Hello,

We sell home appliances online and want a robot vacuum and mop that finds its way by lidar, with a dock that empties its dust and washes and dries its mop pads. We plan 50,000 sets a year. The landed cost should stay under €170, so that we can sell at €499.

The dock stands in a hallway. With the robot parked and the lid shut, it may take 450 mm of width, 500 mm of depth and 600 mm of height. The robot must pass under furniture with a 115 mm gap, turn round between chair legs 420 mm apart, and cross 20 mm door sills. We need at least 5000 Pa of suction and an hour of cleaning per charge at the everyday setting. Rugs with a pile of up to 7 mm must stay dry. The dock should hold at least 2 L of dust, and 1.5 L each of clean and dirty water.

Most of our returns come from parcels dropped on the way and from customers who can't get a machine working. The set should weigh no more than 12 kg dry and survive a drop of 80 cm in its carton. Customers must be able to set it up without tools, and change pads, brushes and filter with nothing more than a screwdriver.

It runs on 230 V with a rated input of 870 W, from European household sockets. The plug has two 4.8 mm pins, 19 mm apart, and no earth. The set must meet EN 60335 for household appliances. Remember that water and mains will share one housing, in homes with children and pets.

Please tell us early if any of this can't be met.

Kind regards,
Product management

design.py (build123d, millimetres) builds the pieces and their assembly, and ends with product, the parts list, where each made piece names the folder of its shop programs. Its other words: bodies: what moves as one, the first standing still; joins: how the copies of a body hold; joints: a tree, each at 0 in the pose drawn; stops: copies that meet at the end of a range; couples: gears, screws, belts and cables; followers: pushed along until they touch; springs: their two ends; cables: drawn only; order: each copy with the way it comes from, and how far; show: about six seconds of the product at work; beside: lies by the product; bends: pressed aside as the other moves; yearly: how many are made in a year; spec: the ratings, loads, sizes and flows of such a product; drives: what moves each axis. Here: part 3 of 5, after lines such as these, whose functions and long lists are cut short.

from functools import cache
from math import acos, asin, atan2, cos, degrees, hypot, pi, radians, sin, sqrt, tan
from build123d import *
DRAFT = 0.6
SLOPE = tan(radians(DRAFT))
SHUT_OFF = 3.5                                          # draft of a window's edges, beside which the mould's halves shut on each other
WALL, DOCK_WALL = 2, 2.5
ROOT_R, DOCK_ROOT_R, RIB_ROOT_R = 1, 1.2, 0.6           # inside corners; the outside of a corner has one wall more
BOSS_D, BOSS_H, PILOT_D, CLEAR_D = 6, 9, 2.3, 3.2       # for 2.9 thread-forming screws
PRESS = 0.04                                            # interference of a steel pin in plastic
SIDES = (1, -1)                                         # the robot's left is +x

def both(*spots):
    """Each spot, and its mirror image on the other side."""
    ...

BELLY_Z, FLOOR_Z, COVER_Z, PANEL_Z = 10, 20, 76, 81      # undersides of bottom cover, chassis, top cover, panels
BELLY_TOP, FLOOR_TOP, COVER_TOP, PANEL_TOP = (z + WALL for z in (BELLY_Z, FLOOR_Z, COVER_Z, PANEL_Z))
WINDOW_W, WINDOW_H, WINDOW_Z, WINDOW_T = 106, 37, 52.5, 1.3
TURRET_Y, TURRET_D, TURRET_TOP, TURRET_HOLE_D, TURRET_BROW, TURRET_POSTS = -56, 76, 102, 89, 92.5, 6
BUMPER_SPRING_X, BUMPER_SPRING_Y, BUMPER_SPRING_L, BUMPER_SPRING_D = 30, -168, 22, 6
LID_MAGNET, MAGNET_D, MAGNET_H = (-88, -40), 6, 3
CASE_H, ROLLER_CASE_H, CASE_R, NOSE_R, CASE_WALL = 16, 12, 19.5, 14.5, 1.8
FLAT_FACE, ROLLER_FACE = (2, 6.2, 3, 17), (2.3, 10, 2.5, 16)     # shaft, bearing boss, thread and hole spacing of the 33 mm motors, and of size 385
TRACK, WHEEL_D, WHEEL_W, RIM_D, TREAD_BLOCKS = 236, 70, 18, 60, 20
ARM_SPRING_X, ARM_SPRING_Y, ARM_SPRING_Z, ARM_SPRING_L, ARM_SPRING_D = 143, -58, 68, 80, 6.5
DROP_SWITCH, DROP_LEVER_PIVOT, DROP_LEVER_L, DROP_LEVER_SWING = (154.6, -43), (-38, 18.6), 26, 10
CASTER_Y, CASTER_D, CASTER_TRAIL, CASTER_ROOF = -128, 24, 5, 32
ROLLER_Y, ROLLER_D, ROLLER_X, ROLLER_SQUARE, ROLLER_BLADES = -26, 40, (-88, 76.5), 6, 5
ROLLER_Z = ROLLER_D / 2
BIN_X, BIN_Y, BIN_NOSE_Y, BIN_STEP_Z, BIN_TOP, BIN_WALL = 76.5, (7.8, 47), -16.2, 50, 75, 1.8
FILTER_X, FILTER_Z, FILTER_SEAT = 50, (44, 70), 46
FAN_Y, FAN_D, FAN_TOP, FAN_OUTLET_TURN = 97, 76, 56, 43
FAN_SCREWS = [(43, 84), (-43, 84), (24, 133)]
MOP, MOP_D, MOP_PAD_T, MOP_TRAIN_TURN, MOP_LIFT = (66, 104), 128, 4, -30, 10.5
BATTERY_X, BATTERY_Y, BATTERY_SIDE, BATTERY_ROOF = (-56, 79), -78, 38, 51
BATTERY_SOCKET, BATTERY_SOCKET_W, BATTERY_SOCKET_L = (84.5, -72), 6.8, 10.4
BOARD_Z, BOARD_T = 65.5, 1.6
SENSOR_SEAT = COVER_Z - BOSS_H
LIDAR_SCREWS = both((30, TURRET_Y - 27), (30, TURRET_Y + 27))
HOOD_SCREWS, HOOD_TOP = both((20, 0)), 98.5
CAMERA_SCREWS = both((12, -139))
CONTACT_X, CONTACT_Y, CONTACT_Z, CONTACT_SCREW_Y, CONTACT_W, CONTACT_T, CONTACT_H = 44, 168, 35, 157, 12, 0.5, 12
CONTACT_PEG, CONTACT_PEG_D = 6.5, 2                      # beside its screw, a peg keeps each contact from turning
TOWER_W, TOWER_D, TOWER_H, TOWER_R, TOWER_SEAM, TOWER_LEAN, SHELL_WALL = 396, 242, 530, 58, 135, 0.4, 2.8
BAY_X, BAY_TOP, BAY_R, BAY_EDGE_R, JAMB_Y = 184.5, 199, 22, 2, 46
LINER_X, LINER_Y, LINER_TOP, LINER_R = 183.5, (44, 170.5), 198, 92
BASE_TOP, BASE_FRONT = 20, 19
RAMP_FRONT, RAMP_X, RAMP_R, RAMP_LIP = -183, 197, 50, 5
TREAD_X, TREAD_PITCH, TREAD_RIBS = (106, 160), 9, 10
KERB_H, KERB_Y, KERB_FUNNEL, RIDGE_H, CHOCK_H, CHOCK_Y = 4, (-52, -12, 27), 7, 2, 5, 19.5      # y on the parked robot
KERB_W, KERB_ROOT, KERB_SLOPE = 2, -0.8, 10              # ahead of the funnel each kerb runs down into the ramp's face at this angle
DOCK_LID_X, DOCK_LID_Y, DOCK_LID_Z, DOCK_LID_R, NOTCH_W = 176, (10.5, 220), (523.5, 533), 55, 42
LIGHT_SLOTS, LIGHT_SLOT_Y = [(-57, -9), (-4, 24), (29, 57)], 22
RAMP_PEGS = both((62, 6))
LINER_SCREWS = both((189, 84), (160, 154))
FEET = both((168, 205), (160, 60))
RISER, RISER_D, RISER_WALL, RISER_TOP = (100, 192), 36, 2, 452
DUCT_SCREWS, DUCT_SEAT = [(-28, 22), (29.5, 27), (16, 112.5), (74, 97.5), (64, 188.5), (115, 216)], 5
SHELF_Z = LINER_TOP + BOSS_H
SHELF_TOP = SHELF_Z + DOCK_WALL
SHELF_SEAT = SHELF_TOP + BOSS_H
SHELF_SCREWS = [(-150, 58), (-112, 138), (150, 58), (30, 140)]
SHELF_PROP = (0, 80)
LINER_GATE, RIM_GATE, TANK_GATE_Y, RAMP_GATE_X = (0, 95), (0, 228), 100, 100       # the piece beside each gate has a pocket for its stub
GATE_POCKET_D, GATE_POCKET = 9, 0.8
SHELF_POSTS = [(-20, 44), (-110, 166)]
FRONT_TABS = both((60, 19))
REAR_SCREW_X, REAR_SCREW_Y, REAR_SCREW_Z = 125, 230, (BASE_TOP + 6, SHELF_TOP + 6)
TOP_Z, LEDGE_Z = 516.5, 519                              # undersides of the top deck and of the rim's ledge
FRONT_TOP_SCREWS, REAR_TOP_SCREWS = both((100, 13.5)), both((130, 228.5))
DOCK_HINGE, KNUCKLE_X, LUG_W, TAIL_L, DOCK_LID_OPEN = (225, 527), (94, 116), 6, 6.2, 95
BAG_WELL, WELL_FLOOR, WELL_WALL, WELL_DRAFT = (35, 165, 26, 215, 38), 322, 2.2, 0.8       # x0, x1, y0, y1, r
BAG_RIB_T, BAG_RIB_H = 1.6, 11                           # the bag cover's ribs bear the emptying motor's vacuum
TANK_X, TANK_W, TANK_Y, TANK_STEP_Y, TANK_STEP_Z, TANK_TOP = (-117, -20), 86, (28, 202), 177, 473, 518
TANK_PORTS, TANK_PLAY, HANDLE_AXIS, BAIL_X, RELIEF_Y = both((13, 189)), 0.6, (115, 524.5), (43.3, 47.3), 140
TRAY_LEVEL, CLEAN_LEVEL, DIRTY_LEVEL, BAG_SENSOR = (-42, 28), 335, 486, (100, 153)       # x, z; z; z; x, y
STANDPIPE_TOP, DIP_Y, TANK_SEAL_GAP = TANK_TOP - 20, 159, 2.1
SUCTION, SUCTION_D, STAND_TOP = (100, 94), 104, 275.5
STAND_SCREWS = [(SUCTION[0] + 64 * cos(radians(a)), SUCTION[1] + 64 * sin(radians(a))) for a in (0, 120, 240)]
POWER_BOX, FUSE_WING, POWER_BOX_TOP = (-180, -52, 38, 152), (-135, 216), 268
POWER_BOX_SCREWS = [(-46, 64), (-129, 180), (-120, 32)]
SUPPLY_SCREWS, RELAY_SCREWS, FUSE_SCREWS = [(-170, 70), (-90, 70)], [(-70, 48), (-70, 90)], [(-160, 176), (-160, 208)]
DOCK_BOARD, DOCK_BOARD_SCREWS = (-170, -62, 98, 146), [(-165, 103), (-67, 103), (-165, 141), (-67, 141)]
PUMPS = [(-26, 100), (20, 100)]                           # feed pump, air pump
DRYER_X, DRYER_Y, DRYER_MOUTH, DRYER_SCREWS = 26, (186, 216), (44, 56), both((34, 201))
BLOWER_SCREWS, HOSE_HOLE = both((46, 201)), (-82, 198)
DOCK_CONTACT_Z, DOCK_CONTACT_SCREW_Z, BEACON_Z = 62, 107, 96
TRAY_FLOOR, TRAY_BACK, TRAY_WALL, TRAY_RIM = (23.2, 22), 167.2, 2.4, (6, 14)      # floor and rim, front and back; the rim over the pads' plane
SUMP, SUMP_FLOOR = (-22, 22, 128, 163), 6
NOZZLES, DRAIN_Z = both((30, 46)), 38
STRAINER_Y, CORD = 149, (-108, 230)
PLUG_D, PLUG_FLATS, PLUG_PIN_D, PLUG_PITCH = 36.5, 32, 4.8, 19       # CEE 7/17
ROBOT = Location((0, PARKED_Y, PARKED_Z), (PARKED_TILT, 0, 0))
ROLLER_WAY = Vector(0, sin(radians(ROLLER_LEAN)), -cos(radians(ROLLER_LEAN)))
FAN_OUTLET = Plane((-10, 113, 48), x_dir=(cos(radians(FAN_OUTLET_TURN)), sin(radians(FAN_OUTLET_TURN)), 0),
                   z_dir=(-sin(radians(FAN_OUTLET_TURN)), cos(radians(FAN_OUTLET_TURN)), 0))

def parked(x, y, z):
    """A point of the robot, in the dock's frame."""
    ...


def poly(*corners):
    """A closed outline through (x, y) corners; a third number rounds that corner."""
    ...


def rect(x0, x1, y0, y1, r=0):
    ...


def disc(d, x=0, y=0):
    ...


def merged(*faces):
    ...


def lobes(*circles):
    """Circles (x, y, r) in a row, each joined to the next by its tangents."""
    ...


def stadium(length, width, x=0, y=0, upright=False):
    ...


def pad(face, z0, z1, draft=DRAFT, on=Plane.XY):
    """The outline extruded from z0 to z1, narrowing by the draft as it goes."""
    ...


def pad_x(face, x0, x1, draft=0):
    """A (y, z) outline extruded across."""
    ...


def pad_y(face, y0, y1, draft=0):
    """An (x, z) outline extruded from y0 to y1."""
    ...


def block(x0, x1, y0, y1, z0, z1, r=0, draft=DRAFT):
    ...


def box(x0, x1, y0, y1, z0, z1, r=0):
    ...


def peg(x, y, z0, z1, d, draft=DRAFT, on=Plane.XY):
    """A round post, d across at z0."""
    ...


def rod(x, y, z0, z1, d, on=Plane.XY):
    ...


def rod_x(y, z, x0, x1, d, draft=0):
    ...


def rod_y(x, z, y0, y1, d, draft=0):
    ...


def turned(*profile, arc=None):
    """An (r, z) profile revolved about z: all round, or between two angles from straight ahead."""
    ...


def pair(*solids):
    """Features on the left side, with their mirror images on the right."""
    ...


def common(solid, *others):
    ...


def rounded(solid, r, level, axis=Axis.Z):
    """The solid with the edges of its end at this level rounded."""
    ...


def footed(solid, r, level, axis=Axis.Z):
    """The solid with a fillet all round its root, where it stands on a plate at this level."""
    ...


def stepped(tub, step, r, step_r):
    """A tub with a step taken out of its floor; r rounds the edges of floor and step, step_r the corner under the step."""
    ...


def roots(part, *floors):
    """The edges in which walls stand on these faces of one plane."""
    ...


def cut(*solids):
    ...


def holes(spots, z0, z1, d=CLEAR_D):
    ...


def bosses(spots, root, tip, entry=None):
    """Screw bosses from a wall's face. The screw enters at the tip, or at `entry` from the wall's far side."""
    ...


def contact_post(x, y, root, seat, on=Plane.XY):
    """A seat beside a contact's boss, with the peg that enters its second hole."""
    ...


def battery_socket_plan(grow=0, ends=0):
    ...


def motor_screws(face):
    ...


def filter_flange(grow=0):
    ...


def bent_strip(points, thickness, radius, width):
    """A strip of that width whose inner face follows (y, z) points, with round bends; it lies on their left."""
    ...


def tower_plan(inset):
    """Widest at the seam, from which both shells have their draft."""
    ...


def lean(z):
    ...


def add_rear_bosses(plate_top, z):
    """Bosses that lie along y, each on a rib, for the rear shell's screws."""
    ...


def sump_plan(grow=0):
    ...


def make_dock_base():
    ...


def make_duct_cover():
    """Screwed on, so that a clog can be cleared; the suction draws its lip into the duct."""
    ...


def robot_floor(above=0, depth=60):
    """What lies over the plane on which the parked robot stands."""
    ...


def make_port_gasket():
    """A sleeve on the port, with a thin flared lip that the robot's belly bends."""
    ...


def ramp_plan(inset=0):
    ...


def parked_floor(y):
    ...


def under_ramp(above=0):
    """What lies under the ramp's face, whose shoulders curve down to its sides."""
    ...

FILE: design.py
def make_ramp():
    outline = lambda inset: pad(ramp_plan(inset), 0, BASE_TOP + 10, 2)
    bar = lambda x0, x1, y: box(x0, x1, RAMP_FRONT + y, RAMP_FRONT + y + 2, 3, BASE_TOP + 10)
    with BuildPart() as ramp:
        add(common(outline(0), under_ramp()))
        sides = [f for f in ramp.faces() if 0.02 < f.normal_at().Z < 0.05 and f.center().Y < -20]
        fillet([e for f in sides for e in f.edges() if e.bounding_box().min.Z > 2 and e.center().Y < 0], 1.5)
        ribs = [block(x - 0.7, x + 0.7, RAMP_FRONT, BASE_FRONT, 0, 30, draft=-DRAFT) for x, in both((20,), (48,), (86,), (TRACK / 2,), (152,))]
        sockets = [peg(x, y, DOCK_WALL + 0.3, 30, 11.8, -DRAFT) for x, y in RAMP_PEGS]
        cut(common(outline(DOCK_WALL), under_ramp(-DOCK_WALL)).cut(*ribs, *sockets))
        cut(*[peg(x, y, 0, parked_floor(y) - 3, 8.3, 1) for x, y in RAMP_PEGS], *[box(x - 7.4, x + 7.4, y + 7, BASE_FRONT, 0, DOCK_WALL + 0.3) for x, y in RAMP_PEGS])
        # tread ribs: long ones for the tyres, short ones outside them, a patch for the caster
        rows = [13 + k * TREAD_PITCH for k in range(TREAD_RIBS)]
        bars = [*pair(*[bar(*TREAD_X, y) for y in rows], *[bar(TREAD_X[1] + 3, TREAD_X[1] + 16, y + 4) for y in rows[1:]]), *[bar(-16, 16, y) for y in range(4, 30, 6)]]
        add((under_ramp(0.6) & Compound(bars)).cut(under_ramp(-0.5)).solids())
        # kerbs that funnel the wheels in; the lifted mop pads slide up their sloping noses
        kerb, (mouth, throat_y, end) = TRACK / 2 - WHEEL_W / 2 - 0.5, KERB_Y
        nose = mouth - (KERB_H - KERB_ROOT) / tan(radians(KERB_SLOPE))
        face = [(kerb - KERB_FUNNEL * (throat_y - nose) / (throat_y - mouth), nose), (kerb, throat_y), (kerb, end)]
        over_nose = pad_x(poly((nose, KERB_ROOT), (mouth, KERB_H), (nose, KERB_H)), 0, RAMP_X).moved(ROBOT)
        add(pair(pad(poly(*face, *[(x - KERB_W, y) for x, y in face[::-1]]), KERB_ROOT, KERB_H, 1, Plane(ROBOT)).cut(over_nose).solid()))
        # each parked wheel leans on a ridge, and a chock stands behind it
        touch = -sqrt(RIDGE_H * (WHEEL_D - RIDGE_H)) - 0.05
        ridge = pad_x(poly((touch - 9, -0.8), (touch - 9, 0), (touch, RIDGE_H), (touch + 2, 0), (touch + 2, -0.8)), kerb - 0.5, kerb + 21).moved(ROBOT)
        add(pair(ridge, pad(rect(kerb - 0.5, kerb + 21, CHOCK_Y - 0.5, CHOCK_Y + 2.1), -0.8, CHOCK_H, 5, Plane(ROBOT))))
    return ramp.part


def liner_body(inset=0):
    """The bay's lining as one solid, run out through the front."""
    x, rear, r = LINER_X - inset, LINER_Y[1] - inset, LINER_R - inset
    body = pad(poly((-x, -40), (x, -40), (x, rear, r), (-x, rear, r)), BASE_TOP, LINER_TOP - inset)
    return body.fillet(BAY_R - 1 - inset, [e for e in body.edges().group_by(Axis.Z)[-1] if e.center().Y > -30])


def before_liner():
    """What lies in front of the liner's edge, which leans with the jambs."""
    return pad_x(poly((-50, 0), (LINER_Y[0], 0), (LINER_Y[0] + 2.4, LINER_TOP + 10), (-50, LINER_TOP + 10)), -TOWER_W, TOWER_W)


def liner_back(z):
    return LINER_Y[1] - (z - BASE_TOP) * SLOPE


DOCK_CONTACT_Y = LINER_Y[1] + 10
BEACON_Y, BEACON_SCREW_Z = LINER_Y[1] + 7, BEACON_Z + 10


def liner_openings():
    return [*[rod_y(x, z, 160, LINER_Y[1] + 9, 3) for x, z in NOZZLES], rod_y(0, DRAIN_Z, 160, 175, 8.5), pad_y(rect(-12, 12, BEACON_Z - 4, BEACON_Z + 4, 3), 160, 175),
            pad_y(dryer_mouth(0.15), 160, 175), *pair(pad_y(rect(CONTACT_X - 5.5, CONTACT_X + 5.5, DOCK_CONTACT_Z - 3.5, DOCK_CONTACT_Z + 8.5, 1), 160, 175))]


def make_bay_liner():
    with BuildPart() as liner:
        add(liner_body())
        add([pad(lobes((x, y, 4.5), (x * 0.96, y - 4 * (y > 100), 4.5)), BASE_TOP, BASE_TOP + DOCK_WALL, 0) for x, y in LINER_SCREWS])
        cut(liner_body(DOCK_WALL), before_liner())
        holes(LINER_SCREWS, BASE_TOP, BASE_TOP + DOCK_WALL)
        bosses(SHELF_SCREWS, LINER_TOP, SHELF_Z)
        add([peg(x, y, SHELF_Z, LINER_TOP, 4.2, -DRAFT) for x, y in (SHELF_PROP, LINER_GATE)])
        # in the back wall: contacts, beacon, drying air, and nozzles for the water
        spots = [*both((CONTACT_X, DOCK_CONTACT_Y, DOCK_CONTACT_SCREW_Z)), (0, BEACON_Y, BEACON_SCREW_Z)]
        add([*[rod_y(x, z, y, liner_back(z) - 1, BOSS_D, -DRAFT) for x, y, z in spots], *[rod_y(x, z, liner_back(z) - 1, LINER_Y[1] + 9, 5.4, DRAFT) for x, z in NOZZLES],
             pad_y(rect(-10, 10, BEACON_SCREW_Z - 3.9, BEACON_SCREW_Z - 2.6), BEACON_Y, liner_back(BEACON_Z) - 1, -DRAFT)])
        for side in SIDES:
            contact_post(side * CONTACT_X, DOCK_CONTACT_SCREW_Z + CONTACT_PEG, 1 - liner_back(DOCK_CONTACT_SCREW_Z), -DOCK_CONTACT_Y, Plane.XZ)
        cut(*[rod_y(x, z, y, y - 9.8 + WALL * (x == 0), PILOT_D) for x, y, z in spots], *liner_openings())
    return liner.part


DOCK_CONTACT_T, DOCK_CONTACT_W, DOCK_CONTACT_TIP, DOCK_CONTACT_TAIL, DOCK_CONTACT_BEND = 0.5, 8, 5, 11, 1.5
LEAF_ROOT, LEAF_LEAN, LEAF_FREE = 5, 6, 5       # free, the leaf leans so many degrees further: the parked robot holds it 3.5 back, with 1.5 N
DOCK_CONTACT_REACH = DOCK_CONTACT_Y - parked(0, CONTACT_Y + CONTACT_T, CONTACT_Z - 7.2)[1]


def dock_contact_path():
    drop, reach = DOCK_CONTACT_SCREW_Z - DOCK_CONTACT_Z, DOCK_CONTACT_REACH - DOCK_CONTACT_T + 0.03
    return [(-DOCK_CONTACT_TAIL, 0), (LEAF_ROOT, 0), (drop, (LEAF_ROOT - drop) * tan(radians(LEAF_LEAN))), (drop, -reach), (drop - DOCK_CONTACT_TIP, -reach)]


def make_dock_contact():
    """A leaf that hangs from its screw and reaches forward to the robot; the origin is under the screw hole."""
    with BuildPart() as contact:
        add(bent_strip(dock_contact_path(), DOCK_CONTACT_T, DOCK_CONTACT_BEND, DOCK_CONTACT_W))
        holes([(0, 0)], 0, DOCK_CONTACT_T)
        holes([(0, -CONTACT_PEG)], 0, DOCK_CONTACT_T, CONTACT_PEG_D + 0.1)
    return contact.part


TRAY_PAD = parked(*MOP, 0)[:2]


def tray_plan(inset=0):
    r = MOP_D / 2 + 6 - inset
    return merged(*[disc(2 * r, x, y) for x, y in both(TRAY_PAD)], rect(-50 + inset, 50 - inset, 60 + inset, TRAY_BACK - inset, 8 - inset))


def trough_plan(grow=0):
    """From under the left nozzle to the left pad's middle, and across the pad's inner half there."""
    (x, y), nozzle, half = TRAY_PAD, NOZZLES[0][0], 2.5 + grow
    return merged(rect(nozzle - half, nozzle + half, y, 158 + grow, 1.5 + grow), rect(x - 58 - grow, x - 16 + grow, y - half, y + half, 1.5 + grow))


def make_wash_tray():
    """A washboard. Clean water wells up from a trough into each turning pad, ribs wring it out, and it runs down the floor to the sump, which is
    drawn empty all the while. A wash takes 60 ml; the tray would hold 300. The pads turn inside the rim, which is low where they come in."""
    (low, high), top, front = TRAY_RIM, 60, TRAY_PAD[1] - MOP_D / 2 - 6
    under_floor = pad_x(poly((front, 0), (front, TRAY_FLOOR[0]), (TRAY_BACK, TRAY_FLOOR[1]), (TRAY_BACK, 0)), -TOWER_W, TOWER_W)
    over_rim = pad_x(poly((0, low), (MOP[1] - 19, low), (MOP[1], high), (200, high), (200, top), (0, top)), -TOWER_W, TOWER_W).moved(ROBOT)
    with BuildPart() as tray:
        sump = rounded(pad(sump_plan(WALL), BASE_TOP, SUMP_FLOOR - WALL, 1), ROOT_R + WALL, SUMP_FLOOR - WALL)
        add([pad(tray_plan(), BASE_TOP, top), footed(sump, ROOT_R, BASE_TOP)])
        cut(pad(tray_plan(TRAY_WALL), BASE_TOP, top, -DRAFT).cut(under_floor), over_rim, rounded(pad(sump_plan(), BASE_TOP + 5, SUMP_FLOOR, 1), ROOT_R, SUMP_FLOOR))
        # the rim is lower before the nozzles and the dryer, and notched for the drain hose
        cut(common(robot_floor(low), block(-36, 36, 160, 175, BASE_TOP, top, draft=-5)), block(-3.8, 3.8, 160, 175, DRAIN_Z - 3.8, top, draft=-2))
        # troughs and scrubbing ribs under each pad, and a seat for the strainer
        trough = pad(trough_plan(1.9), BASE_TOP + 1, top).cut(pad(trough_plan(), BASE_TOP + 1, top, -DRAFT))
        ribs = [block(16, 60, -1, 1, BASE_TOP + 1, top).rotate(Axis.Z, turn).moved(Pos(*TRAY_PAD)) for turn in (0, 90, 270)]
        add([*pair(*[rib.cut(robot_floor()) for rib in (trough, *ribs)]), *pair(box(14.2, 15.6, STRAINER_Y - 6, STRAINER_Y + 6, SUMP_FLOOR, SUMP_FLOOR + 3))])
        floors = [f for f in tray.faces() if f.normal_at().Z > 0.99 and TRAY_FLOOR[1] < f.center().Z < TRAY_FLOOR[0]]
        fillet(roots(tray.part, *floors), DOCK_ROOT_R)
    return tray.part


def strainer_shape(inset=0):
    return [block(inset - 14, 14 - inset, inset - 11, 11 - inset, 0, 5 - inset, 4 - inset, 2),
            block(inset - 6.2, 6.2 - inset, inset - 5.2, 5.2 - inset, 0, DRAIN_Z - SUMP_FLOOR + 6 - inset, 2 - inset)]


def make_strainer():
    """A slotted foot on the sump's floor, and a narrow riser that grips the drain hose's end."""
    with BuildPart() as cage:
        add(strainer_shape())
        cut(*strainer_shape(1.4), rod_y(0, DRAIN_Z - SUMP_FLOOR, 2, 12, 7), *[box(x - 0.7, x + 0.7, -12, 12, 0, 1.5) for x in range(-9, 10, 3)])
    return cage.part


def make_dust_riser():
    with BuildPart() as riser:
        with BuildSketch():
            Circle(RISER_D / 2)
            Circle(RISER_D / 2 - RISER_WALL, mode=Mode.SUBTRACT)
        extrude(amount=RISER_TOP - BASE_TOP)
    return riser.part


# ======== Dock: machine room

def pump_screws(x, y):
    return [(x + 18, y - 14), (x - 18, y + 14)]


def power_box_plan(inset=0):
    """Round the supply, the relay and the board, with a wing over the mains fuse."""
    (x0, x1, y0, y1), (wing_x, wing_y), r = POWER_BOX, FUSE_WING, 8 - inset
    return poly((x0 + inset, y0 + inset, r), (x1 - inset, y0 + inset, r), (x1 - inset, y1 - inset, r), (wing_x - inset, y1 - inset, 4 + inset),
                (wing_x - inset, wing_y - inset, r), (x0 + inset, wing_y - inset, r))


def make_shelf():
    inset = SHELL_WALL + lean(SHELF_SEAT) + 1
    with BuildPart() as shelf:
        add(pad(tower_plan(inset), SHELF_Z, SHELF_TOP + 2.5, 0))
        cut(pad(tower_plan(inset + WALL), SHELF_TOP, SHELF_TOP + 2.5, 0), *pair(box(REAR_SCREW_X - 7, REAR_SCREW_X + 7, REAR_SCREW_Y, TOWER_D, SHELF_TOP, SHELF_SEAT)))
        add([peg(x, y, SHELF_TOP, WELL_FLOOR - DOCK_WALL, 18, 1) for x, y in SHELF_POSTS])
        cut(*[peg(x, y, SHELF_Z, WELL_FLOOR - 2 * DOCK_WALL, 14, 1) for x, y in SHELF_POSTS])
        add(pad(power_box_plan(), SHELF_TOP, SHELF_SEAT).cut(pad(power_box_plan(WALL), SHELF_TOP, SHELF_SEAT, -DRAFT)))       # a kerb keeps spilt water out of the power box
        bosses(FRONT_TABS + STAND_SCREWS + POWER_BOX_SCREWS + SUPPLY_SCREWS + RELAY_SCREWS + FUSE_SCREWS + DOCK_BOARD_SCREWS + BLOWER_SCREWS + [s for p in PUMPS for s in pump_screws(*p)], SHELF_TOP, SHELF_SEAT)
        add_rear_bosses(SHELF_TOP, REAR_SCREW_Z[1])
        holes(SHELF_SCREWS + DRYER_SCREWS, SHELF_Z, SHELF_TOP)
        holes([LINER_GATE], SHELF_Z, SHELF_Z + GATE_POCKET, GATE_POCKET_D)
        cut(rod(*RISER, SHELF_Z, SHELF_TOP, RISER_D + 1), rod(*HOSE_HOLE, SHELF_Z, SHELF_TOP, 36), pad(dryer_plan(1.5), SHELF_Z, SHELF_TOP, 0))
    return shelf.part


def make_motor_stand():
    """The suction motor hangs in it on a sponge ring, and blows out under its foot."""
    ears = [(x - SUCTION[0], y - SUCTION[1]) for x, y in STAND_SCREWS]
    r = SUCTION_D / 2
    with BuildPart() as stand:
        add(turned((r + 3, SHELF_SEAT), (r + 5.4, SHELF_SEAT), (r + 3.3, STAND_TOP + 14), (r + 1.2, STAND_TOP + 14), (r + 0.8, STAND_TOP, DOCK_ROOT_R),
                   (35, STAND_TOP), (35, STAND_TOP - DOCK_WALL), (r + 1.5, STAND_TOP - DOCK_WALL, DOCK_ROOT_R)))
        add([pad(lobes((x * 0.94, y * 0.94, 4), (x, y, 4.5)), SHELF_SEAT, SHELF_SEAT + DOCK_WALL, 0) for x, y in ears])
        holes(ears, SHELF_SEAT, SHELF_SEAT + DOCK_WALL)
    return stand.part


def make_motor_ring():
    with BuildPart() as ring:
        with BuildSketch():
            Circle(SUCTION_D / 2 - 3)
            Circle(37, mode=Mode.SUBTRACT)
        extrude(amount=6)
    return ring.part


def power_box_ways():
    """Notches in the box's lower edge, none toward the pumps: for the mains cord, the low-voltage leads and the motor's lead, and vents in front."""
    (x0, x1, y0, y1), wing_x = POWER_BOX, FUSE_WING[0]
    notch = lambda x0, x1, y0, y1, height: block(x0, x1, y0, y1, SHELF_SEAT - 1, SHELF_SEAT + height)
    return [notch(wing_x - 4, wing_x + 4, 192, 202, 8), notch(x1 - 72, x1 - 22, y1 - 4, y1 + 4, 18), notch(x1 - 15, x1 - 6, y0 - 4, y0 + 4, 7),
            *[notch(x, x + 3, y0 - 4, y0 + 4, 36) for x in range(x0 + 12, x0 + 52, 8)]]


def make_power_box():
    """A closed roof over everything that carries mains; it stands on the shelf's kerb."""
    plan = power_box_plan(WALL)
    ears = [lobes((x, y, 4.5), (*tuple(plan.closest_points(Vertex(x, y, 0))[0])[:2], 4.5)) for x, y in POWER_BOX_SCREWS]
    with BuildPart() as hood:
        add([pad(power_box_plan(), SHELF_SEAT, POWER_BOX_TOP, 1), *[pad(ear, SHELF_SEAT, SHELF_SEAT + DOCK_WALL, 0) for ear in ears]])
        cut(pad(plan, SHELF_SEAT, POWER_BOX_TOP - WALL, 1), *power_box_ways())
        holes(POWER_BOX_SCREWS, SHELF_SEAT, SHELF_SEAT + DOCK_WALL)
    return hood.part


def make_dock_board():
    with BuildPart() as board:
        with BuildSketch():
            add(rect(*DOCK_BOARD))
            with Locations(*DOCK_BOARD_SCREWS):
                Circle(CLEAR_D / 2, mode=Mode.SUBTRACT)
        extrude(amount=BOARD_T)
    return board.part


def dryer_plan(inset=0):
    return rect(-DRYER_X + inset, DRYER_X - inset, DRYER_Y[0] + inset, DRYER_Y[1] - inset, 5 - inset)


def dryer_mouth(grow=0):
    return rect(-19 - grow, 19 + grow, DRYER_MOUTH[0] - grow, DRYER_MOUTH[1] + grow, 3 + grow)


def dryer_way():
    return pad_y(dryer_mouth(-1.7), LINER_Y[1] - DOCK_WALL, DRYER_Y[0] + 5, DRAFT)


def make_dryer_duct():
    """It takes the heater in its top, and blows through the liner at the pads."""
    with BuildPart() as duct:
        add([pad(dryer_plan(), SHELF_Z, DRYER_MOUTH[0] - 1), pad_y(dryer_mouth(), LINER_Y[1] - DOCK_WALL, DRYER_Y[0] + 3, -DRAFT),
             *[pad(lobes((x, y, 4.5), (x * 0.7, y, 7)), SHELF_Z, SHELF_Z - WALL, 0) for x, y in DRYER_SCREWS]])
        cut(pad(dryer_plan(WALL), SHELF_Z, DRYER_MOUTH[0] + 1), dryer_way())
        bosses(DRYER_SCREWS, SHELF_Z - WALL, SHELF_Z - 8.5, entry=SHELF_Z)
    return duct.part


# ======== Dock: top

PORT_LEDGE = TANK_STEP_Z - 3
SPARE_PORT = TANK_X[0] + TANK_PORTS[1][0], TANK_PORTS[1][1]      # the clean tank breathes through it


def well_outline(well, grow=0):
    x0, x1, y0, y1, r = well
    return rect(x0 - grow, x1 + grow, y0 - grow, y1 + grow, r + grow)


def deck_wells(grow=0):
    """The wells for the bag and for each tank; a tank's guides it onto its ports, and is shallow at the back, where they stand."""
    step = block(-TOWER_W, TOWER_W, TANK_STEP_Y + TANK_PLAY + grow, TOWER_D, PORT_LEDGE - grow, WELL_FLOOR - 5, draft=-WELL_DRAFT)
    floor, r = WELL_FLOOR - grow, DOCK_ROOT_R + grow
    tank = stepped(pad(tank_plan(-TANK_PLAY - grow), LEDGE_Z, floor, WELL_DRAFT), step, r, DOCK_ROOT_R + WELL_WALL - grow)
    return [*[tank.moved(Pos(x, 0)) for x in TANK_X], rounded(pad(well_outline(BAG_WELL, grow), LEDGE_Z, floor, WELL_DRAFT), r, floor)]


def port_spots():
    """The clean tank's outlet, and the dirty tank's inlet and air port."""
    return [(TANK_X[0] + TANK_PORTS[0][0], TANK_PORTS[0][1])] + [(TANK_X[1] + x, y) for x, y in TANK_PORTS]


HINGE_LUGS = [(KNUCKLE_X[0] - 0.3 - LUG_W, KNUCKLE_X[0] - 0.3), (KNUCKLE_X[1] + 0.3, KNUCKLE_X[1] + 0.3 + LUG_W)]
HINGE_X = HINGE_LUGS[0][0], HINGE_LUGS[1][1]


def make_top_deck():
    under = WELL_FLOOR - WELL_WALL
    with BuildPart() as deck:
        add([pad(tower_plan(SHELL_WALL + lean(TOWER_H) + 0.3), TOP_Z, LEDGE_Z, 0), *[footed(well, DOCK_ROOT_R, TOP_Z) for well in deck_wells(WELL_WALL)],
             *pair(*[footed(block(x - 0.8, x + 0.8, TANK_Y[1] - 6, DOCK_HINGE[0] + 7, TOP_Z, TOP_Z - 18), RIB_ROOT_R, TOP_Z) for x in range(KNUCKLE_X[0] - 4, KNUCKLE_X[1] + 5, 10)])])
        cut(*deck_wells())
        # holes for the soft ports and the bag's sensor; the clean tank's spare spigot stands in a closed cup
        holes(port_spots(), PORT_LEDGE - 3, PORT_LEDGE, 12)
        holes([BAG_SENSOR], under, WELL_FLOOR, 6)
        add(peg(*SPARE_PORT, PORT_LEDGE - WELL_WALL, PORT_LEDGE - 10, 15))
        cut(peg(*SPARE_PORT, PORT_LEDGE, PORT_LEDGE - 8, 11))
        holes(FRONT_TOP_SCREWS + REAR_TOP_SCREWS, TOP_Z, LEDGE_Z)
        holes([RIM_GATE], LEDGE_Z - GATE_POCKET, LEDGE_Z, GATE_POCKET_D)
        holes([(x, TANK_GATE_Y) for x in TANK_X], WELL_FLOOR - GATE_POCKET, WELL_FLOOR, GATE_POCKET_D)
        # the grille over the suction motor, and the riser's collar
        add(rod(*RISER, WELL_FLOOR, WELL_FLOOR + 3, RISER_D + 4))
        cut(rod(*RISER, under, WELL_FLOOR + 3, RISER_D + 0.15), *[box(SUCTION[0] + x - 2, SUCTION[0] + x + 2, SUCTION[1] - 22, SUCTION[1] + 22, under, WELL_FLOOR) for x in range(-21, 22, 7)])
        # ribs that stiffen the floor under suction and hold the bag off it
        add([box(BAG_WELL[0] + 8, BAG_WELL[1] - 8, rib, rib + 1.4, WELL_FLOOR, WELL_FLOOR + 3) for rib in (62, 124, 144)])
        # two lugs for each of the lid's knuckles, with the stop between them
        y, z = DOCK_HINGE
        lug = merged(disc(7, y, z), poly((y - 4, LEDGE_Z), (y + 4, LEDGE_Z), (y + 3.5, z), (y - 3.5, z)))
        add(pair(*[common(pad_x(lug, x0 - 1, x1 + 1), block(x0, x1, y - 9, y + 9, LEDGE_Z, z + 9)) for x0, x1 in HINGE_LUGS], box(*HINGE_X, y + 2.8, y + 5.2, LEDGE_Z, LEDGE_Z + WALL)))
        cut(*pair(rod_x(y, z, *HINGE_X, 3 - PRESS)))
    return deck.part


def rim_notch():
    return block(-NOTCH_W / 2, NOTCH_W / 2, 0, 12, LEDGE_Z + WALL, TOWER_H + 1, draft=-2)


def make_top_rim():
    """The grey band inside the shells' top edge, and the ledge round the lid."""
    inset, top, ledge_top = SHELL_WALL + lean(TOWER_H) + 0.15, TOWER_H - 0.4, LEDGE_Z + WALL
    with BuildPart() as rim:
        add(pad(tower_plan(inset), top, LEDGE_Z, 2))
        cut(pad(tower_plan(inset + 1.4), top, ledge_top, 4), box(-171, 171, 21, 220.3, LEDGE_Z, top, 36), rim_notch(),
            *pair(box(HINGE_X[0] - 0.3, HINGE_X[1] + 0.3, 215, DOCK_HINGE[0] + 5.5, LEDGE_Z, ledge_top)))
        add(pair(box(40, 52, 10.3, 13.5, ledge_top, DOCK_LID_Z[0])))        # the lid lies on these
        holes(FRONT_TOP_SCREWS + REAR_TOP_SCREWS, LEDGE_Z, ledge_top)
    return rim.part


def lid_notch():
    return block(-NOTCH_W / 2, NOTCH_W / 2, 5, 16, DOCK_LID_Z[0] - 1, DOCK_LID_Z[1] - 2.1, draft=2)


def tail_tip():
    """The middle of a knuckle's round tail, which lands on the deck when the lid is just past upright."""
    y, z = DOCK_HINGE
    turn = radians(DOCK_LID_OPEN) - asin((z - LEDGE_Z - WALL - 1.2) / TAIL_L)
    return y + TAIL_L * cos(turn), z + TAIL_L * sin(turn)


def knuckle_room():
    return block(*KNUCKLE_X, DOCK_LID_Y[1] - 9, TOWER_D, DOCK_LID_Z[0], DOCK_LID_Z[1] + 2, draft=SHUT_OFF)


def make_dock_lid():
    (low, top), (y, z) = DOCK_LID_Z, DOCK_HINGE
    plan = lambda inset: rect(-DOCK_LID_X + inset, DOCK_LID_X - inset, DOCK_LID_Y[0] + inset, DOCK_LID_Y[1] - inset, DOCK_LID_R - inset)
    with BuildPart() as lid:
        add(pad(plan(0), low, top, 3))
        fillet(lid.edges().group_by(Axis.Z)[-1], 2)
        cut(pad(plan(2.3), low, top - DOCK_WALL, 3), lid_notch(), *[pad(stadium(x1 - x0, 1.4, (x0 + x1) / 2, LIGHT_SLOT_Y), top, top - 0.7, 0) for x0, x1 in LIGHT_SLOTS])
        # knuckles with tails, and ribs that carry their moment into the top
        knuckle = merged(lobes((y, z, 3.4), (*tail_tip(), 1.2)), rect(DOCK_LID_Y[1] - 1.8, y, z - 2, z + 3))
        under, back = top - DOCK_WALL, DOCK_LID_Y[1] - 1.5
        rib = poly((back, under + 0.5), (back, low + 1.5), (back - 10, low + 1.5), (back - 55, under + 0.5))
        add(pair(common(pad_x(knuckle, KNUCKLE_X[0] - 1, KNUCKLE_X[1] + 1), knuckle_room()),
                 *[common(pad_x(rib, x - 1, x + 1), block(x - 0.7, x + 0.7, 150, TOWER_D, under + 1, low)) for x in range(KNUCKLE_X[0] + 2, KNUCKLE_X[1], 9)]))
        cut(*pair(rod_x(y, z, *KNUCKLE_X, 3.2)))
    return lid.part


def tank_plan(inset=0):
    return rect(-TANK_W / 2 + inset, TANK_W / 2 - inset, TANK_Y[0] + inset, TANK_Y[1] - inset, 29 - inset)


def tank_shape(inset=0):
    step = block(-TANK_W, TANK_W, TANK_STEP_Y - inset, TOWER_D, TANK_STEP_Z + inset, WELL_FLOOR - 5, draft=-WELL_DRAFT)
    return stepped(pad(tank_plan(inset), TANK_TOP, WELL_FLOOR + inset, WELL_DRAFT), step, ROOT_R + WALL - inset, ROOT_R + inset)


def make_water_tank():
    y, z = HANDLE_AXIS
    with BuildPart() as tank:
        add(tank_shape())
        cut(tank_shape(WALL))
        # two ports under the ledge, each with a standpipe that ends above the water; one takes a hose, the other a vent plug
        add([solid for x, py in TANK_PORTS for solid in (peg(x, py, TANK_STEP_Z, TANK_STEP_Z - 9, 8), peg(x, py, TANK_STEP_Z + WALL, STANDPIPE_TOP, 8.6))])
        cut(*[peg(x, py, TANK_STEP_Z - 9, TANK_TOP, 5.4) for x, py in TANK_PORTS])
        add(pair(pad_x(lobes((y, z, 4.5), (y, TANK_TOP - 6, 9)), TANK_W / 2 - WALL, TANK_W / 2).cut(box(0, TANK_W, 0, TOWER_D, 0, TANK_TOP))))
        cut(rod_x(y, z, -TANK_W, TANK_W, 3.25))
    return tank.part


def make_tank_lid():
    y = HANDLE_AXIS[0]
    with BuildPart() as lid:
        add([pad(tank_plan(), TANK_TOP, TANK_TOP + WALL, 0), pad(tank_plan(WALL + TANK_SEAL_GAP), TANK_TOP, TANK_TOP - 6, 0.8)])
        cut(pad(tank_plan(WALL + TANK_SEAL_GAP + 1.5), TANK_TOP, TANK_TOP - 6, -DRAFT), *pair(box(TANK_W / 2 - WALL - 0.1, TANK_W, y - 8, y + 8, TANK_TOP, TANK_TOP + WALL)))
        add(box(-12, 12, 32, 33.6, TANK_TOP + WALL, TANK_TOP + WALL + 3))
        holes([(0, RELIEF_Y)], TANK_TOP, TANK_TOP + WALL, 6)
    return lid.part


def make_tank_handle():
    """A bail that lies on the lid; the origin is on its pivot. Its legs are outside the ears: the load draws them on, and the lid lifts off between them."""
    (inner, x), half = BAIL_X, HANDLE_AXIS[1] - TANK_TOP - WALL
    bow = lambda inset: poly((-x + inset, 0), (-x + inset, -70 + inset, 22 - inset), (x - inset, -70 + inset, 22 - inset), (x - inset, 0))
    with BuildPart() as handle:
        add([pad(bow(0), 0, way * half) for way in SIDES])
        cut(*[pad(bow(x - inner), 0, way * half, -DRAFT) for way in SIDES])
        add(pair(rod_x(0, 0, inner + 0.1, x - 0.2, 2 * half - 0.4)))
        cut(rod_x(0, 0, -x, x, 3 - PRESS))
    return handle.part


def make_soft_port():
    """Its mouth is a funnel for the tank's spigot."""
    with BuildPart() as port:
        with BuildSketch(Plane.XZ):
            Polygon((3.7, 1.2), (5.5, 3), (7.5, 3), (7.5, 0), (6.03, 0), (6.03, -2.25), (6.5, -2.25), (6.03, -4), (6.03, -8), (3.5, -11), (3.5, -18), (2, -18), (2, -9.5), (3.7, -7), align=None)
        revolve(axis=Axis.Z)
    return port.part


COLLAR_Y, BAG_INLET_Z, COLLAR_GAP, COLLAR_SEAL_T = RISER[1] - 26, RISER_TOP + 22, 1.8, 3


def bag_inlet():
    return rod_y(RISER[0], BAG_INLET_Z, COLLAR_Y - 1, RISER[1] - 6, 28.2, DRAFT)


def make_bag_holder():
    """An elbow that is pushed onto the riser's top by a taper seat and pulls off for service, with rails into which the bag's card collar slides."""
    x, y = RISER
    low, top = RISER_TOP - 12, BAG_INLET_Z + 20
    with BuildPart() as holder:
        add([peg(x, y, low, top, RISER_D + 4.4), rod_y(x, BAG_INLET_Z, COLLAR_Y + 1, y, 32), block(x - 40, x + 40, COLLAR_Y, COLLAR_Y + 2.7, low, top)])
        add([block(x + way * 37.5 - 4.5, x + way * 37.5 + 4.5, COLLAR_Y - 6.4, COLLAR_Y + 1, low, low + 42) for way in SIDES])
        add([box(x - 40, x + 40, COLLAR_Y - 6.4, COLLAR_Y + 1, low, low + WALL), block(x - 16.6, x + 16.6, COLLAR_Y + 1, y, low, BAG_INLET_Z)])
        cut(block(x - 14.5, x + 14.5, COLLAR_Y + 2.7, y, low, BAG_INLET_Z).cut(peg(x, y, low, top, RISER_D + 4.4, -DRAFT), rod_y(x, BAG_INLET_Z, COLLAR_Y, y, 32.2)))
        cut(block(x - 38, x + 38, COLLAR_Y - 3.95, COLLAR_Y, low + WALL, low + 43, draft=-DRAFT))
        cut(peg(x, y, low, RISER_TOP, RISER_D + 0.16), peg(x, y, RISER_TOP, top - WALL, RISER_D - 1.4), bag_inlet())
    return holder.part


def make_collar_seal():
    """Between the elbow's face and the bag's collar."""
    with BuildPart() as seal:
        with BuildSketch():
            Circle(19.5)
            Circle(15, mode=Mode.SUBTRACT)
        extrude(amount=COLLAR_SEAL_T)
    return seal.part


BAG_COVER_Z, BAG_GASKET_T = LEDGE_Z + 2, 3


def make_bag_cover():
    x, y, under, top = sum(BAG_WELL[:2]) / 2, sum(BAG_WELL[2:4]) / 2, BAG_COVER_Z, BAG_COVER_Z + 2.2
    with BuildPart() as cover:
        add([pad(well_outline(BAG_WELL, 4.4), under, top, 0), footed(pad(well_outline(BAG_WELL, -0.3), under, under - 7, 0.8), ROOT_R, under)])
        cut(rounded(pad(well_outline(BAG_WELL, -2.1), under, under - 7, -DRAFT), ROOT_R, under))
        add([footed(block(BAG_WELL[0] + 1.2, BAG_WELL[1] - 1.2, y + rib - BAG_RIB_T / 2, y + rib + BAG_RIB_T / 2, under, under - BAG_RIB_H), RIB_ROOT_R, under) for rib in (-54, -29, 0, 29, 54)])
        dips = [(x - 25, x + 25, y + way * 14 - 11, y + way * 14 + 11) for way in SIDES]
        add([footed(rounded(block(*dip, under, under - 11, 8, 3), ROOT_R + WALL, under - 11), ROOT_R, under) for dip in dips])
        cut(*[rounded(block(x0 + WALL, x1 - WALL, y0 + WALL, y1 - WALL, top, under - 9, 6, 3), ROOT_R, under - 9) for x0, x1, y0, y1 in dips])
    return cover.part


def make_bag_gasket():
    with BuildPart() as gasket:
        with BuildSketch():
            add(well_outline(BAG_WELL, 4.3))
            add(well_outline(BAG_WELL, ROOT_R - 0.3), mode=Mode.SUBTRACT)
        extrude(amount=BAG_GASKET_T)
    return gasket.part


# ======== Springs

def coil(outer, wire, length):
    with BuildPart() as spring:
        with BuildSketch():
            Circle(outer / 2)
            Circle(outer / 2 - wire, mode=Mode.SUBTRACT)
        extrude(amount=length)
    return spring.part


ARM_SPRING_WIRE, BUMPER_SPRING_WIRE = 0.8, 0.4


def make_arm_spring():
    return coil(ARM_SPRING_D, ARM_SPRING_WIRE, ARM_SPRING_L)

def make_bumper_spring():
    return coil(BUMPER_SPRING_D, BUMPER_SPRING_WIRE, BUMPER_SPRING_L)


# ======== Bought parts, by their outsides

def unit(solids, hollows=()):
    with BuildPart() as part:
        add(list(solids))
        if hollows:
            cut(*hollows)
    return part.part


def make_screw(d, length, head_d, head_h, point):
    body = turned((0, -length), (d / 2 - point * 0.45, -length), (d / 2, point - length), (d / 2, 0), (head_d / 2, 0),
                  (head_d / 2, head_h * 0.6), (head_d / 2 - head_h * 0.4, head_h), (0, head_h))
    arm, half = head_d * 0.27, head_d * 0.06
    return unit([body], [box(-arm, arm, -half, half, head_h * 0.45, head_h), box(-half, half, -arm, arm, head_h * 0.45, head_h)])


def make_dowel(d, length):
    return unit([turned((0, 0), (d * 0.4, 0), (d / 2, d / 10), (d / 2, length - d / 10), (d * 0.4, length), (0, length))])


def make_ring(outer, inner, height):
    return unit([rod(0, 0, 0, height, outer)], [rod(0, 0, 0, height, inner)] if inner else [])


def make_insert():
    return unit([rod(0, 0, -6, 0, 5)], [rod(0, 0, -6, 0, 4)])


def make_motor(d, length, face, encoder=False):
    """The can; its face is z = 0."""
    shaft, boss, thread, _ = face
    tail = [rod(0, 0, -length - 1.2, -length, d - 6), rod(0, 0, -length - 4.2, -length, 13), box(-5, 5, 7, 12, -length - 4.2, -length)] if encoder else [
        rod(0, 0, -length - 1.8, -length, 7), *[box(x - 0.3, x + 0.3, -1, 1, -length - 2.5, -length) for x in (3 - d / 2, d / 2 - 3)]]
    return unit([turned((0, -length), (d / 2, -length, 0.6), (d / 2, 0, 1.2), (0, 0)), rod(0, 0, 0, boss / 4, boss), *tail],
                [rod(0, 0, -15, 3, shaft + 0.06), *[rod(x, y, -4, 0, thread) for x, y in motor_screws(face)]])


def make_motor_shaft(tip, face):
    return unit([rod(0, 0, -14.95, tip, face[0])])


def make_lift_motor():
    """An N20 gear motor, face down on z = 0, with its encoder on top."""
    return unit([box(-6, 6, -5, 5, 0, 9), common(rod(0, 0, 9, 24, 12), box(-6, 6, -5, 5, 9, 24)), rod(0, 0, -0.7, 0, 4.4), box(-6, 6, -5, 5, 24, 25), rod(0, 0, 25, 27.2, 8)],
                [rod(0, 0, -1, 6, 3.06), *[rod(x, 0, 0, 2.2, 1.6) for x in (-4.5, 4.5)]])


def make_lift_screw():
    return unit([rod(0, 0, -1, 5.95, 3), rod(0, 0, -18.5, -1, 4)])


def make_lidar():
    ears = [(x, y - TURRET_Y) for x, y in LIDAR_SCREWS]
    return unit([rod(0, 0, 58, 75, 67), pad(lobes((0, 0, 20), (-46, 3, 12)), 68, 74, 0), rod(-46, 3, 56, 68, 24), box(-52, -40, -13, -6, 57, 62),
                 *[pad(lobes((x * 0.7, y * 0.7, 4), (x, y, 4)), SENSOR_SEAT - WALL, SENSOR_SEAT, 0) for x, y in ears]],
                [rod(0, 0, 68, 76, 20.1), *[rod(x, y, 0, COVER_Z, CLEAR_D) for x, y in ears]])


def make_lidar_head():
    top = HOOD_TOP - 5
    return unit([rod(0, 0, 68.05, 77, 20), rod(0, 0, 76, 81, 61), box(-17, 17, -10, 22, 81, 92), *[rod_y(x, 87, 22, 27, 7) for x in (-11, 11)], *[rod(x, y, 81, top, 7) for x, y in HOOD_SCREWS]],
                [rod(x, y, top - 9, top, PILOT_D) for x, y in HOOD_SCREWS])


FAN_EAR_Z = FLOOR_TOP + BOSS_H + 1.5


def make_suction_fan():
    nozzle = pad(rect(-12, 12, -7, 7, 2), -4, 30, 0, FAN_OUTLET)
    ears = [pad(lobes((x * 0.7, FAN_Y + (y - FAN_Y) * 0.7, 5), (x, y, 5.5)), FAN_EAR_Z, FAN_EAR_Z + 2, 0) for x, y in FAN_SCREWS]
    return unit([turned((0, 24), (18, 24), (18, 33), (FAN_D / 2, 33, 4), (FAN_D / 2, FAN_TOP, 3), (0, FAN_TOP)).moved(Pos(0, FAN_Y)), nozzle, *ears],
                [rod(0, FAN_Y, 41, 54, 68), rod(0, FAN_Y, 50, FAN_TOP, 29), rod(0, FAN_Y, 28, 42, 4.06), pad(rect(-10.5, 10.5, -5.5, 5.5, 1), -4, 30, 0, FAN_OUTLET),
                 *[rod(x, y, 25, 45, 6) for x, y in FAN_SCREWS]])


def make_impeller(d, z0, z1, spindle):
    blades = [box(d * 0.22, d / 2 - 0.5, -0.4, 0.4, z0 + 1, z1).rotate(Axis.Z, 40 * k) for k in range(9)]
    return unit([rod(0, 0, z0, z0 + 1.2, d), rod(0, 0, spindle, z0 + 4, 4), *blades])


def make_fan_grommet():
    return unit([rod(0, 0, 0, 1.5, 9), rod(0, 0, 0, 4, 6), rod(0, 0, 3.5, 4.8, 9)], [rod(0, 0, 0, 5, CLEAR_D)])


def make_battery():
    half = BATTERY_SIDE / 2
    return unit([pad_x(rect(-half, half, 0, BATTERY_SIDE, 8), *BATTERY_X)])


def make_battery_socket():
    """Mouth down in the well's roof, between a flange and two snap ears; the origin is under the roof."""
    ears = pad_x(poly(*[(way * (BATTERY_SOCKET_L / 2 + out), z) for way, out, z in ((1, 0.5, WALL + 0.05), (1, 0, 6), (-1, 0, 6), (-1, 0.5, WALL + 0.05))]), -2, 2)
    return unit([pad(battery_socket_plan(), -7, 7, 0), pad(battery_socket_plan(ends=1.3), -1.2, 0, 0), ears], [pad(battery_socket_plan(-0.8), -7, -1.5, 0), pad(battery_socket_plan(-0.8), -0.5, 7, 0)])


def make_filter():
    """A flanged frame with a pleated pack."""
    return unit([pad_y(rect(-FILTER_X - 0.02, FILTER_X + 0.02, FILTER_Z[0] - 0.02, FILTER_Z[1] + 0.02, 2), BIN_Y[1] - 10.5, BIN_Y[1] - 0.3), pad_y(filter_flange(), FILTER_SEAT, BIN_Y[1] - 0.3)],
                [box(x - 1, x + 1, BIN_Y[1] - 8, BIN_Y[1], FILTER_Z[0] + 2, FILTER_Z[1] - 2) for x in range(-44, 45, 4)])


def make_obstacle_module():
    seat = CASTER_ROOF + WALL + BOSS_H
    return unit([box(-24, 24, -162, -148, seat - 2, seat + 20, 2), box(-16, 16, -149, -135, seat, seat + WALL, 2)],
                [*[rod(x, y, seat, seat + WALL, CLEAR_D) for x, y in CAMERA_SCREWS], *[rod_y(x, WINDOW_Z, -163, -161, d) for x, d in ((-17, 5), (0, 9), (17, 5))]])


def make_hung_unit(width, depth, height):
    """A sensor or speaker that looks along +y and hangs by one lug; the origin is on top of the lug's hole."""
    return unit([box(-width / 2, width / 2, 4, 4 + depth, -height, 2, 1), box(-4, 4, -4, 5, -WALL, 0, 1)], [rod(0, 0, -WALL, 0, CLEAR_D)])


def make_cliff_sensor():
    """At each end a socket takes a 1 mm pitch plug, which passes the chassis' wire holes."""
    return unit([box(-10, 10, -4, 4, 0, FLOOR_Z - BELLY_TOP)], [*[rod(x, 0, 0, 1.5, 4) for x in (-4, 4)], *pair(box(7, 10, -2.5, 2.5, 3.6, 6.6))])


def make_slot_switch():
    return unit([box(-4.5, 4.5, -2.2, 2.2, 0, 7.5)], [box(-1.5, 1.5, -3, 3, 2, 8)])


def make_drop_switch():
    """A lever switch on a lug, under the chassis; the origin is on top of the lug's hole."""
    return unit([box(-2.9, 2.9, 3.5, 16, -7.4, 0), pad(lobes((0, 0, 2.9), (0, 4, 2.9)), -WALL, 0, 0)], [rod(0, 0, -WALL, 0, CLEAR_D), box(-1.53, 1.53, 4.15, 16, -4, 0)])


def make_drop_lever():
    """The arm's peg meets it after 20 of its 24 degrees and switches it at 22, when the wheel hangs 26 mm; the origin is on its pivot."""
    return unit([rod_x(0, 0, -1.5, 1.5, 1.6), box(-1.5, 1.5, 0, DROP_LEVER_L, -0.25, 0.25)])


def make_suction_motor():
    low = STAND_TOP + 4.2
    return unit([turned((0, 224), (26, 224, 3), (26, 236), (32, 236), (32, low), (SUCTION_D / 2, low, 2), (SUCTION_D / 2, WELL_FLOOR - 6.4, 2), (0, WELL_FLOOR - 6.4))],
                [rod(0, 0, 292, 310, 96), rod(0, 0, 300, WELL_FLOOR, 38), rod(0, 0, 250, 295, 4.06)])


def make_pump():
    return unit([rod_y(0, 15, -30, 6, 24.4), box(-13, 13, 4, 26, 1, 28, 3), *[rod_y(x, 15, 25, 35, 4.4) for x in (-6, 6)], *[rod_y(x, 15, 31, 35, 5.6, 8) for x in (-6, 6)],
                 box(-22, 22, -19, 19, 0, WALL, 3), box(-6, 6, -16, 0, 1, 5)],
                [rod(x, y, 0, WALL, CLEAR_D) for x, y in pump_screws(0, 0)])


def make_flanged_unit(screws, length, width, height):
    """A closed module on a mounting plate, between two screws."""
    (x0, y0), (x1, y1) = screws
    x, y = (x0 + x1) / 2, (y0 + y1) / 2
    return unit([box(x - length / 2, x + length / 2, y - width / 2, y + width / 2, 0, height, 2), pad(lobes((x0, y0, 4.5), (x1, y1, 4.5)), 0, WALL, 0)],
                [rod(x, y, 0, WALL, CLEAR_D) for x, y in screws])


def make_heater():
    return unit([pad(dryer_plan(WALL - 0.02), SHELF_Z, SHELF_Z - 25), pad(dryer_plan(1.7), SHELF_Z, SHELF_SEAT, 0)],
                [box(x - 1.5, x + 1.5, DRYER_Y[0] + 6, DRYER_Y[1] - 6, SHELF_Z - 26, SHELF_SEAT) for x in range(-18, 19, 6)])


def make_blower():
    y = sum(DRYER_Y) / 2
    return unit([rod_y(8, 42, y - 13, y + 13, 68), box(-DRYER_X, DRYER_X, y - 13, y + 13, 0, 42), pad(lobes(*[(x, y, 5) for x, y in BLOWER_SCREWS]), 0, WALL, 0)],
                [rod_y(8, 42, y - 10, y + 14, 44), box(-22, 22, y - 10, y + 10, 0, 30), *[rod(x, y, 0, WALL, CLEAR_D) for x, y in BLOWER_SCREWS]])


def make_beacon():
    return unit([box(-15, 15, 4, 15, -7, WALL, 1), box(-4, 4, -4, 5, 0, WALL, 1)], [rod(0, 0, 0, WALL, CLEAR_D)])


def make_level_sensor():
    """It feels water through the walls; z = 0 is its adhesive face."""
    return unit([box(-10, 10, -7, 7, 0, 6, 2)], [box(-2.5, 2.5, -1.5, 1.5, 3, 6)])


def make_bag_sensor():
    """Its window fills a hole in the bag well's floor; z = 0 is its adhesive face."""
    return unit([box(-7, 7, -5, 5, -5, 0, 2), rod(0, 0, 0, WELL_WALL, 5.9)], [box(-2.5, 2.5, -1.5, 1.5, -5, -2)])


def make_relief_valve():
    return unit([rod(0, 0, -7, 0, 6 + PRESS), rod(0, 0, 0, 2, 10)], [rod(0, 0, -7, -3, 3.5), rod(0, 0, -2, 2, 3.5)])


def make_hose_coupler():
    return unit([rod(0, 0, -1, 0, 7), rod(0, 0, -8, 6, 4.3), peg(0, 0, 3, 6, 4.9, 7), peg(0, 0, -5, -8, 5.4, 10)], [rod(0, 0, -8, 6, 3)])


def make_dust_bag():
    """2.5 litres of nonwoven, with its card collar."""
    x, low, top = RISER[0], WELL_FLOOR + 4, BAG_COVER_Z - 12
    shape = lambda inset: box(x - 61 + inset, x + 61 - inset, 30 + inset, COLLAR_Y - 7 - inset, low + inset, top - inset, 35 - inset)
    collar = box(x - 37.5, x + 37.5, COLLAR_Y - COLLAR_GAP - 2.1, COLLAR_Y - COLLAR_GAP, RISER_TOP - 10, top)
    return unit([shape(0), collar, rod_y(x, BAG_INLET_Z, COLLAR_Y - 9, COLLAR_Y - 3, 40)], [shape(1), rod_y(x, BAG_INLET_Z, COLLAR_Y - 10, COLLAR_Y, 30)])


def make_tank_seal():
    """Foam tape round a tank lid's plug."""
    band = lambda inset: pad(tank_plan(inset), TANK_TOP - 0.5, TANK_TOP - 5.5, 0.8)
    return unit([band(WALL + TANK_SEAL_GAP - 3)], [band(WALL + TANK_SEAL_GAP + 0.01)])


def make_foot_valve():
    return unit([rod(0, 0, 0, 14, 14), rod(0, 0, 14, 22, 5)], [rod(0, 0, 1, 22, 2.5), box(-8, 8, -1, 1, 1, 4), box(-1, 1, -8, 8, 1, 4)])


def make_vent_plug():
    return unit([rod(0, 0, -4, 0, 4.84), rod(0, 0, 0, 5, 14)], [rod(0, 0, -4, 3, 3), rod(0, 0, 3, 5, 11)])


def make_cord_bush():
    return unit([rod(0, 0, -8, 0, 12.04), peg(0, 0, -2.95, -7, 13.4, 9), rod(0, 0, 0, 3, 16), peg(0, 0, 3, 14, 11, 6)], [rod(0, 0, -8, 14, 6.6)])


def make_mains_plug():
    """CEE 7/17, 16 A, for appliances without earth; its hole clears a French socket's earth pin."""
    z = PLUG_FLATS / 2
    base = common(rod_y(0, z, 14, 32, PLUG_D), box(-PLUG_D, PLUG_D, 14, 32, 0, PLUG_FLATS))
    return unit([base, box(-14, 14, 0, 20, z - 7, z + 7, 5), *pair(rod_y(PLUG_PITCH / 2, z, 31, 51, PLUG_PIN_D))], [rod_y(0, z + 10, 14, 32, 5.5)])


# ======== Assembly

def copies(piece, places, frame=Location()):
    return [frame * place * piece for place in places]


def aboard(piece, places=(Location(),)):
    """Copies in the robot's frame."""
    return copies(piece, places, ROBOT)


def downward(spots, z, on=Plane.XY):
    return [on.location * Pos(x, y, z) for x, y, *_ in spots]


def upward(spots, z, on=Plane.XY):
    return [on.location * Pos(x, y, z) * Rot(180, 0, 0) for x, y, *_ in spots]


def in_boxes(frames, x=0, z=0):
    return [frame.location * Pos(x, 0, z) for frame in frames]


def across(x, y, z, side=1):
    """With the piece's z across the product, pointing to that side."""
    return Plane((side * x, y, z), x_dir=(0, 1, 0), z_dir=(side, 0, 0)).location


def rearward(x, y, z):
    """With the piece's z pointing to the back."""
    return Plane((x, y, z), x_dir=(1, 0, 0), z_dir=(0, 1, 0)).location


def turned_at(x, y, turn, z):
    return Pos(x, y, z) * Rot(0, 0, turn)


ROLLER_FRAME = Plane((ROLLER_X[0], ROLLER_Y, ROLLER_Z), x_dir=ROLLER_WAY, z_dir=(1, 0, 0)).location
ROLLER_PINION_Z = ROLLER_CASE_H - 5.2
CONTACTS = both((CONTACT_X, CONTACT_SCREW_Y))
CAMERA_SEAT = CASTER_ROOF + WALL + BOSS_H
PLUG = (-138, 300)
HOSE_Z = PORT_LEDGE - 18        # the soft ports' tails end here


def on_well(x, y, top, z):
    """On the back of a well's wall, whose inner face is at y at the level `top`."""
    return rearward(x, y + WELL_WALL - (top - z) * tan(radians(WELL_DRAFT)), z) * Rot(-WELL_DRAFT, 0, 0)


LEVEL_SENSORS = [rearward(TRAY_LEVEL[0], liner_back(TRAY_LEVEL[1]), TRAY_LEVEL[1]) * Rot(DRAFT, 0, 0),
                 on_well(TANK_X[0], TANK_STEP_Y + TANK_PLAY, PORT_LEDGE - WELL_WALL, CLEAN_LEVEL), on_well(TANK_X[1], TANK_Y[1] + TANK_PLAY, LEDGE_Z, DIRTY_LEVEL)]

if __name__ == "__main__":
    screw, long_screw = make_screw(2.9, 9.5, 5.5, 2.4, 2.3), make_screw(2.9, 13, 5.5, 2.4, 2.3)
    short_shaft, flat_motor, magnet, pump = make_motor_shaft(6.8, FLAT_FACE), make_motor(33, 22, FLAT_FACE), make_dowel(MAGNET_D, MAGNET_H), make_pump()
    assembly = Compound(children=[
        make_dock_base(),  # Dock base-1
        make_duct_cover(),  # Duct cover-1
        *copies(screw, upward(DUCT_SCREWS, DUCT_SEAT - WALL)),  # Duct screw
        *copies(unit([peg(0, 0, 0, -3, 10, 15)]), downward(FEET, 3)),  # Foot
        make_port_gasket(),  # Port gasket-1
        make_ramp(),  # Ramp-1
        make_wash_tray(),  # Wash tray-1
        Pos(0, STRAINER_Y, SUMP_FLOOR) * make_strainer(),  # Strainer-1
        make_bay_liner(),  # Bay liner-1
        *copies(screw, downward(LINER_SCREWS, BASE_TOP + DOCK_WALL)),  # Liner screw
        *copies(make_dock_contact(), [rearward(side * CONTACT_X, DOCK_CONTACT_Y, DOCK_CONTACT_SCREW_Z) for side in SIDES]),  # Dock contact
        *copies(screw, [rearward(side * CONTACT_X, DOCK_CONTACT_Y + DOCK_CONTACT_T, DOCK_CONTACT_SCREW_Z) for side in SIDES]),  # Dock contact screw
        rearward(0, BEACON_Y, BEACON_SCREW_Z) * make_beacon(),  # Beacon-1
        rearward(0, BEACON_Y + WALL, BEACON_SCREW_Z) * screw,  # Beacon screw-1
        *copies(make_level_sensor(), LEVEL_SENSORS),  # Level sensor
        make_dryer_duct(),  # Dryer duct-1
        make_shelf(),  # Shelf-1
        *copies(screw, downward(SHELF_SCREWS + DRYER_SCREWS, SHELF_TOP)),  # Shelf screw
        Pos(*RISER, BASE_TOP) * make_dust_riser(),  # Dust riser-1
        make_heater(),  # Dryer heater-1
        Pos(0, 0, SHELF_SEAT) * make_blower(),  # Dryer blower-1
        Pos(*SUCTION) * make_motor_stand(),  # Motor stand-1
        *copies(make_motor_ring(), [Pos(*SUCTION, z) for z in (STAND_TOP, WELL_FLOOR - 8.2)]),  # Motor ring
        Pos(*SUCTION) * make_suction_motor(),  # Emptying motor-1
        Pos(*SUCTION) * make_impeller(92, 293, 308, 250.05),  # Emptying impeller-1
        Pos(*PUMPS[0], SHELF_SEAT) * pump,  # Feed pump-1
        Pos(*PUMPS[1], SHELF_SEAT) * pump,  # Air pump-1
        Pos(0, 0, SHELF_SEAT) * make_flanged_unit(SUPPLY_SCREWS, 72, 48, 32),  # Power supply-1
        Pos(0, 0, SHELF_SEAT) * make_flanged_unit(RELAY_SCREWS, 24, 34, 20),  # Motor relay-1
        Pos(0, 0, SHELF_SEAT) * make_flanged_unit(FUSE_SCREWS, 20, 24, 24),  # Mains fuse-1
        Pos(0, 0, SHELF_SEAT) * make_dock_board(),  # Dock board-1
        *copies(screw, downward(DOCK_BOARD_SCREWS, SHELF_SEAT + BOARD_T)),  # Dock board screw
        *copies(screw, downward(BLOWER_SCREWS + SUPPLY_SCREWS + RELAY_SCREWS + FUSE_SCREWS + [s for p in PUMPS for s in pump_screws(*p)], SHELF_SEAT + WALL)),  # Unit screw
        make_power_box(),  # Power box-1
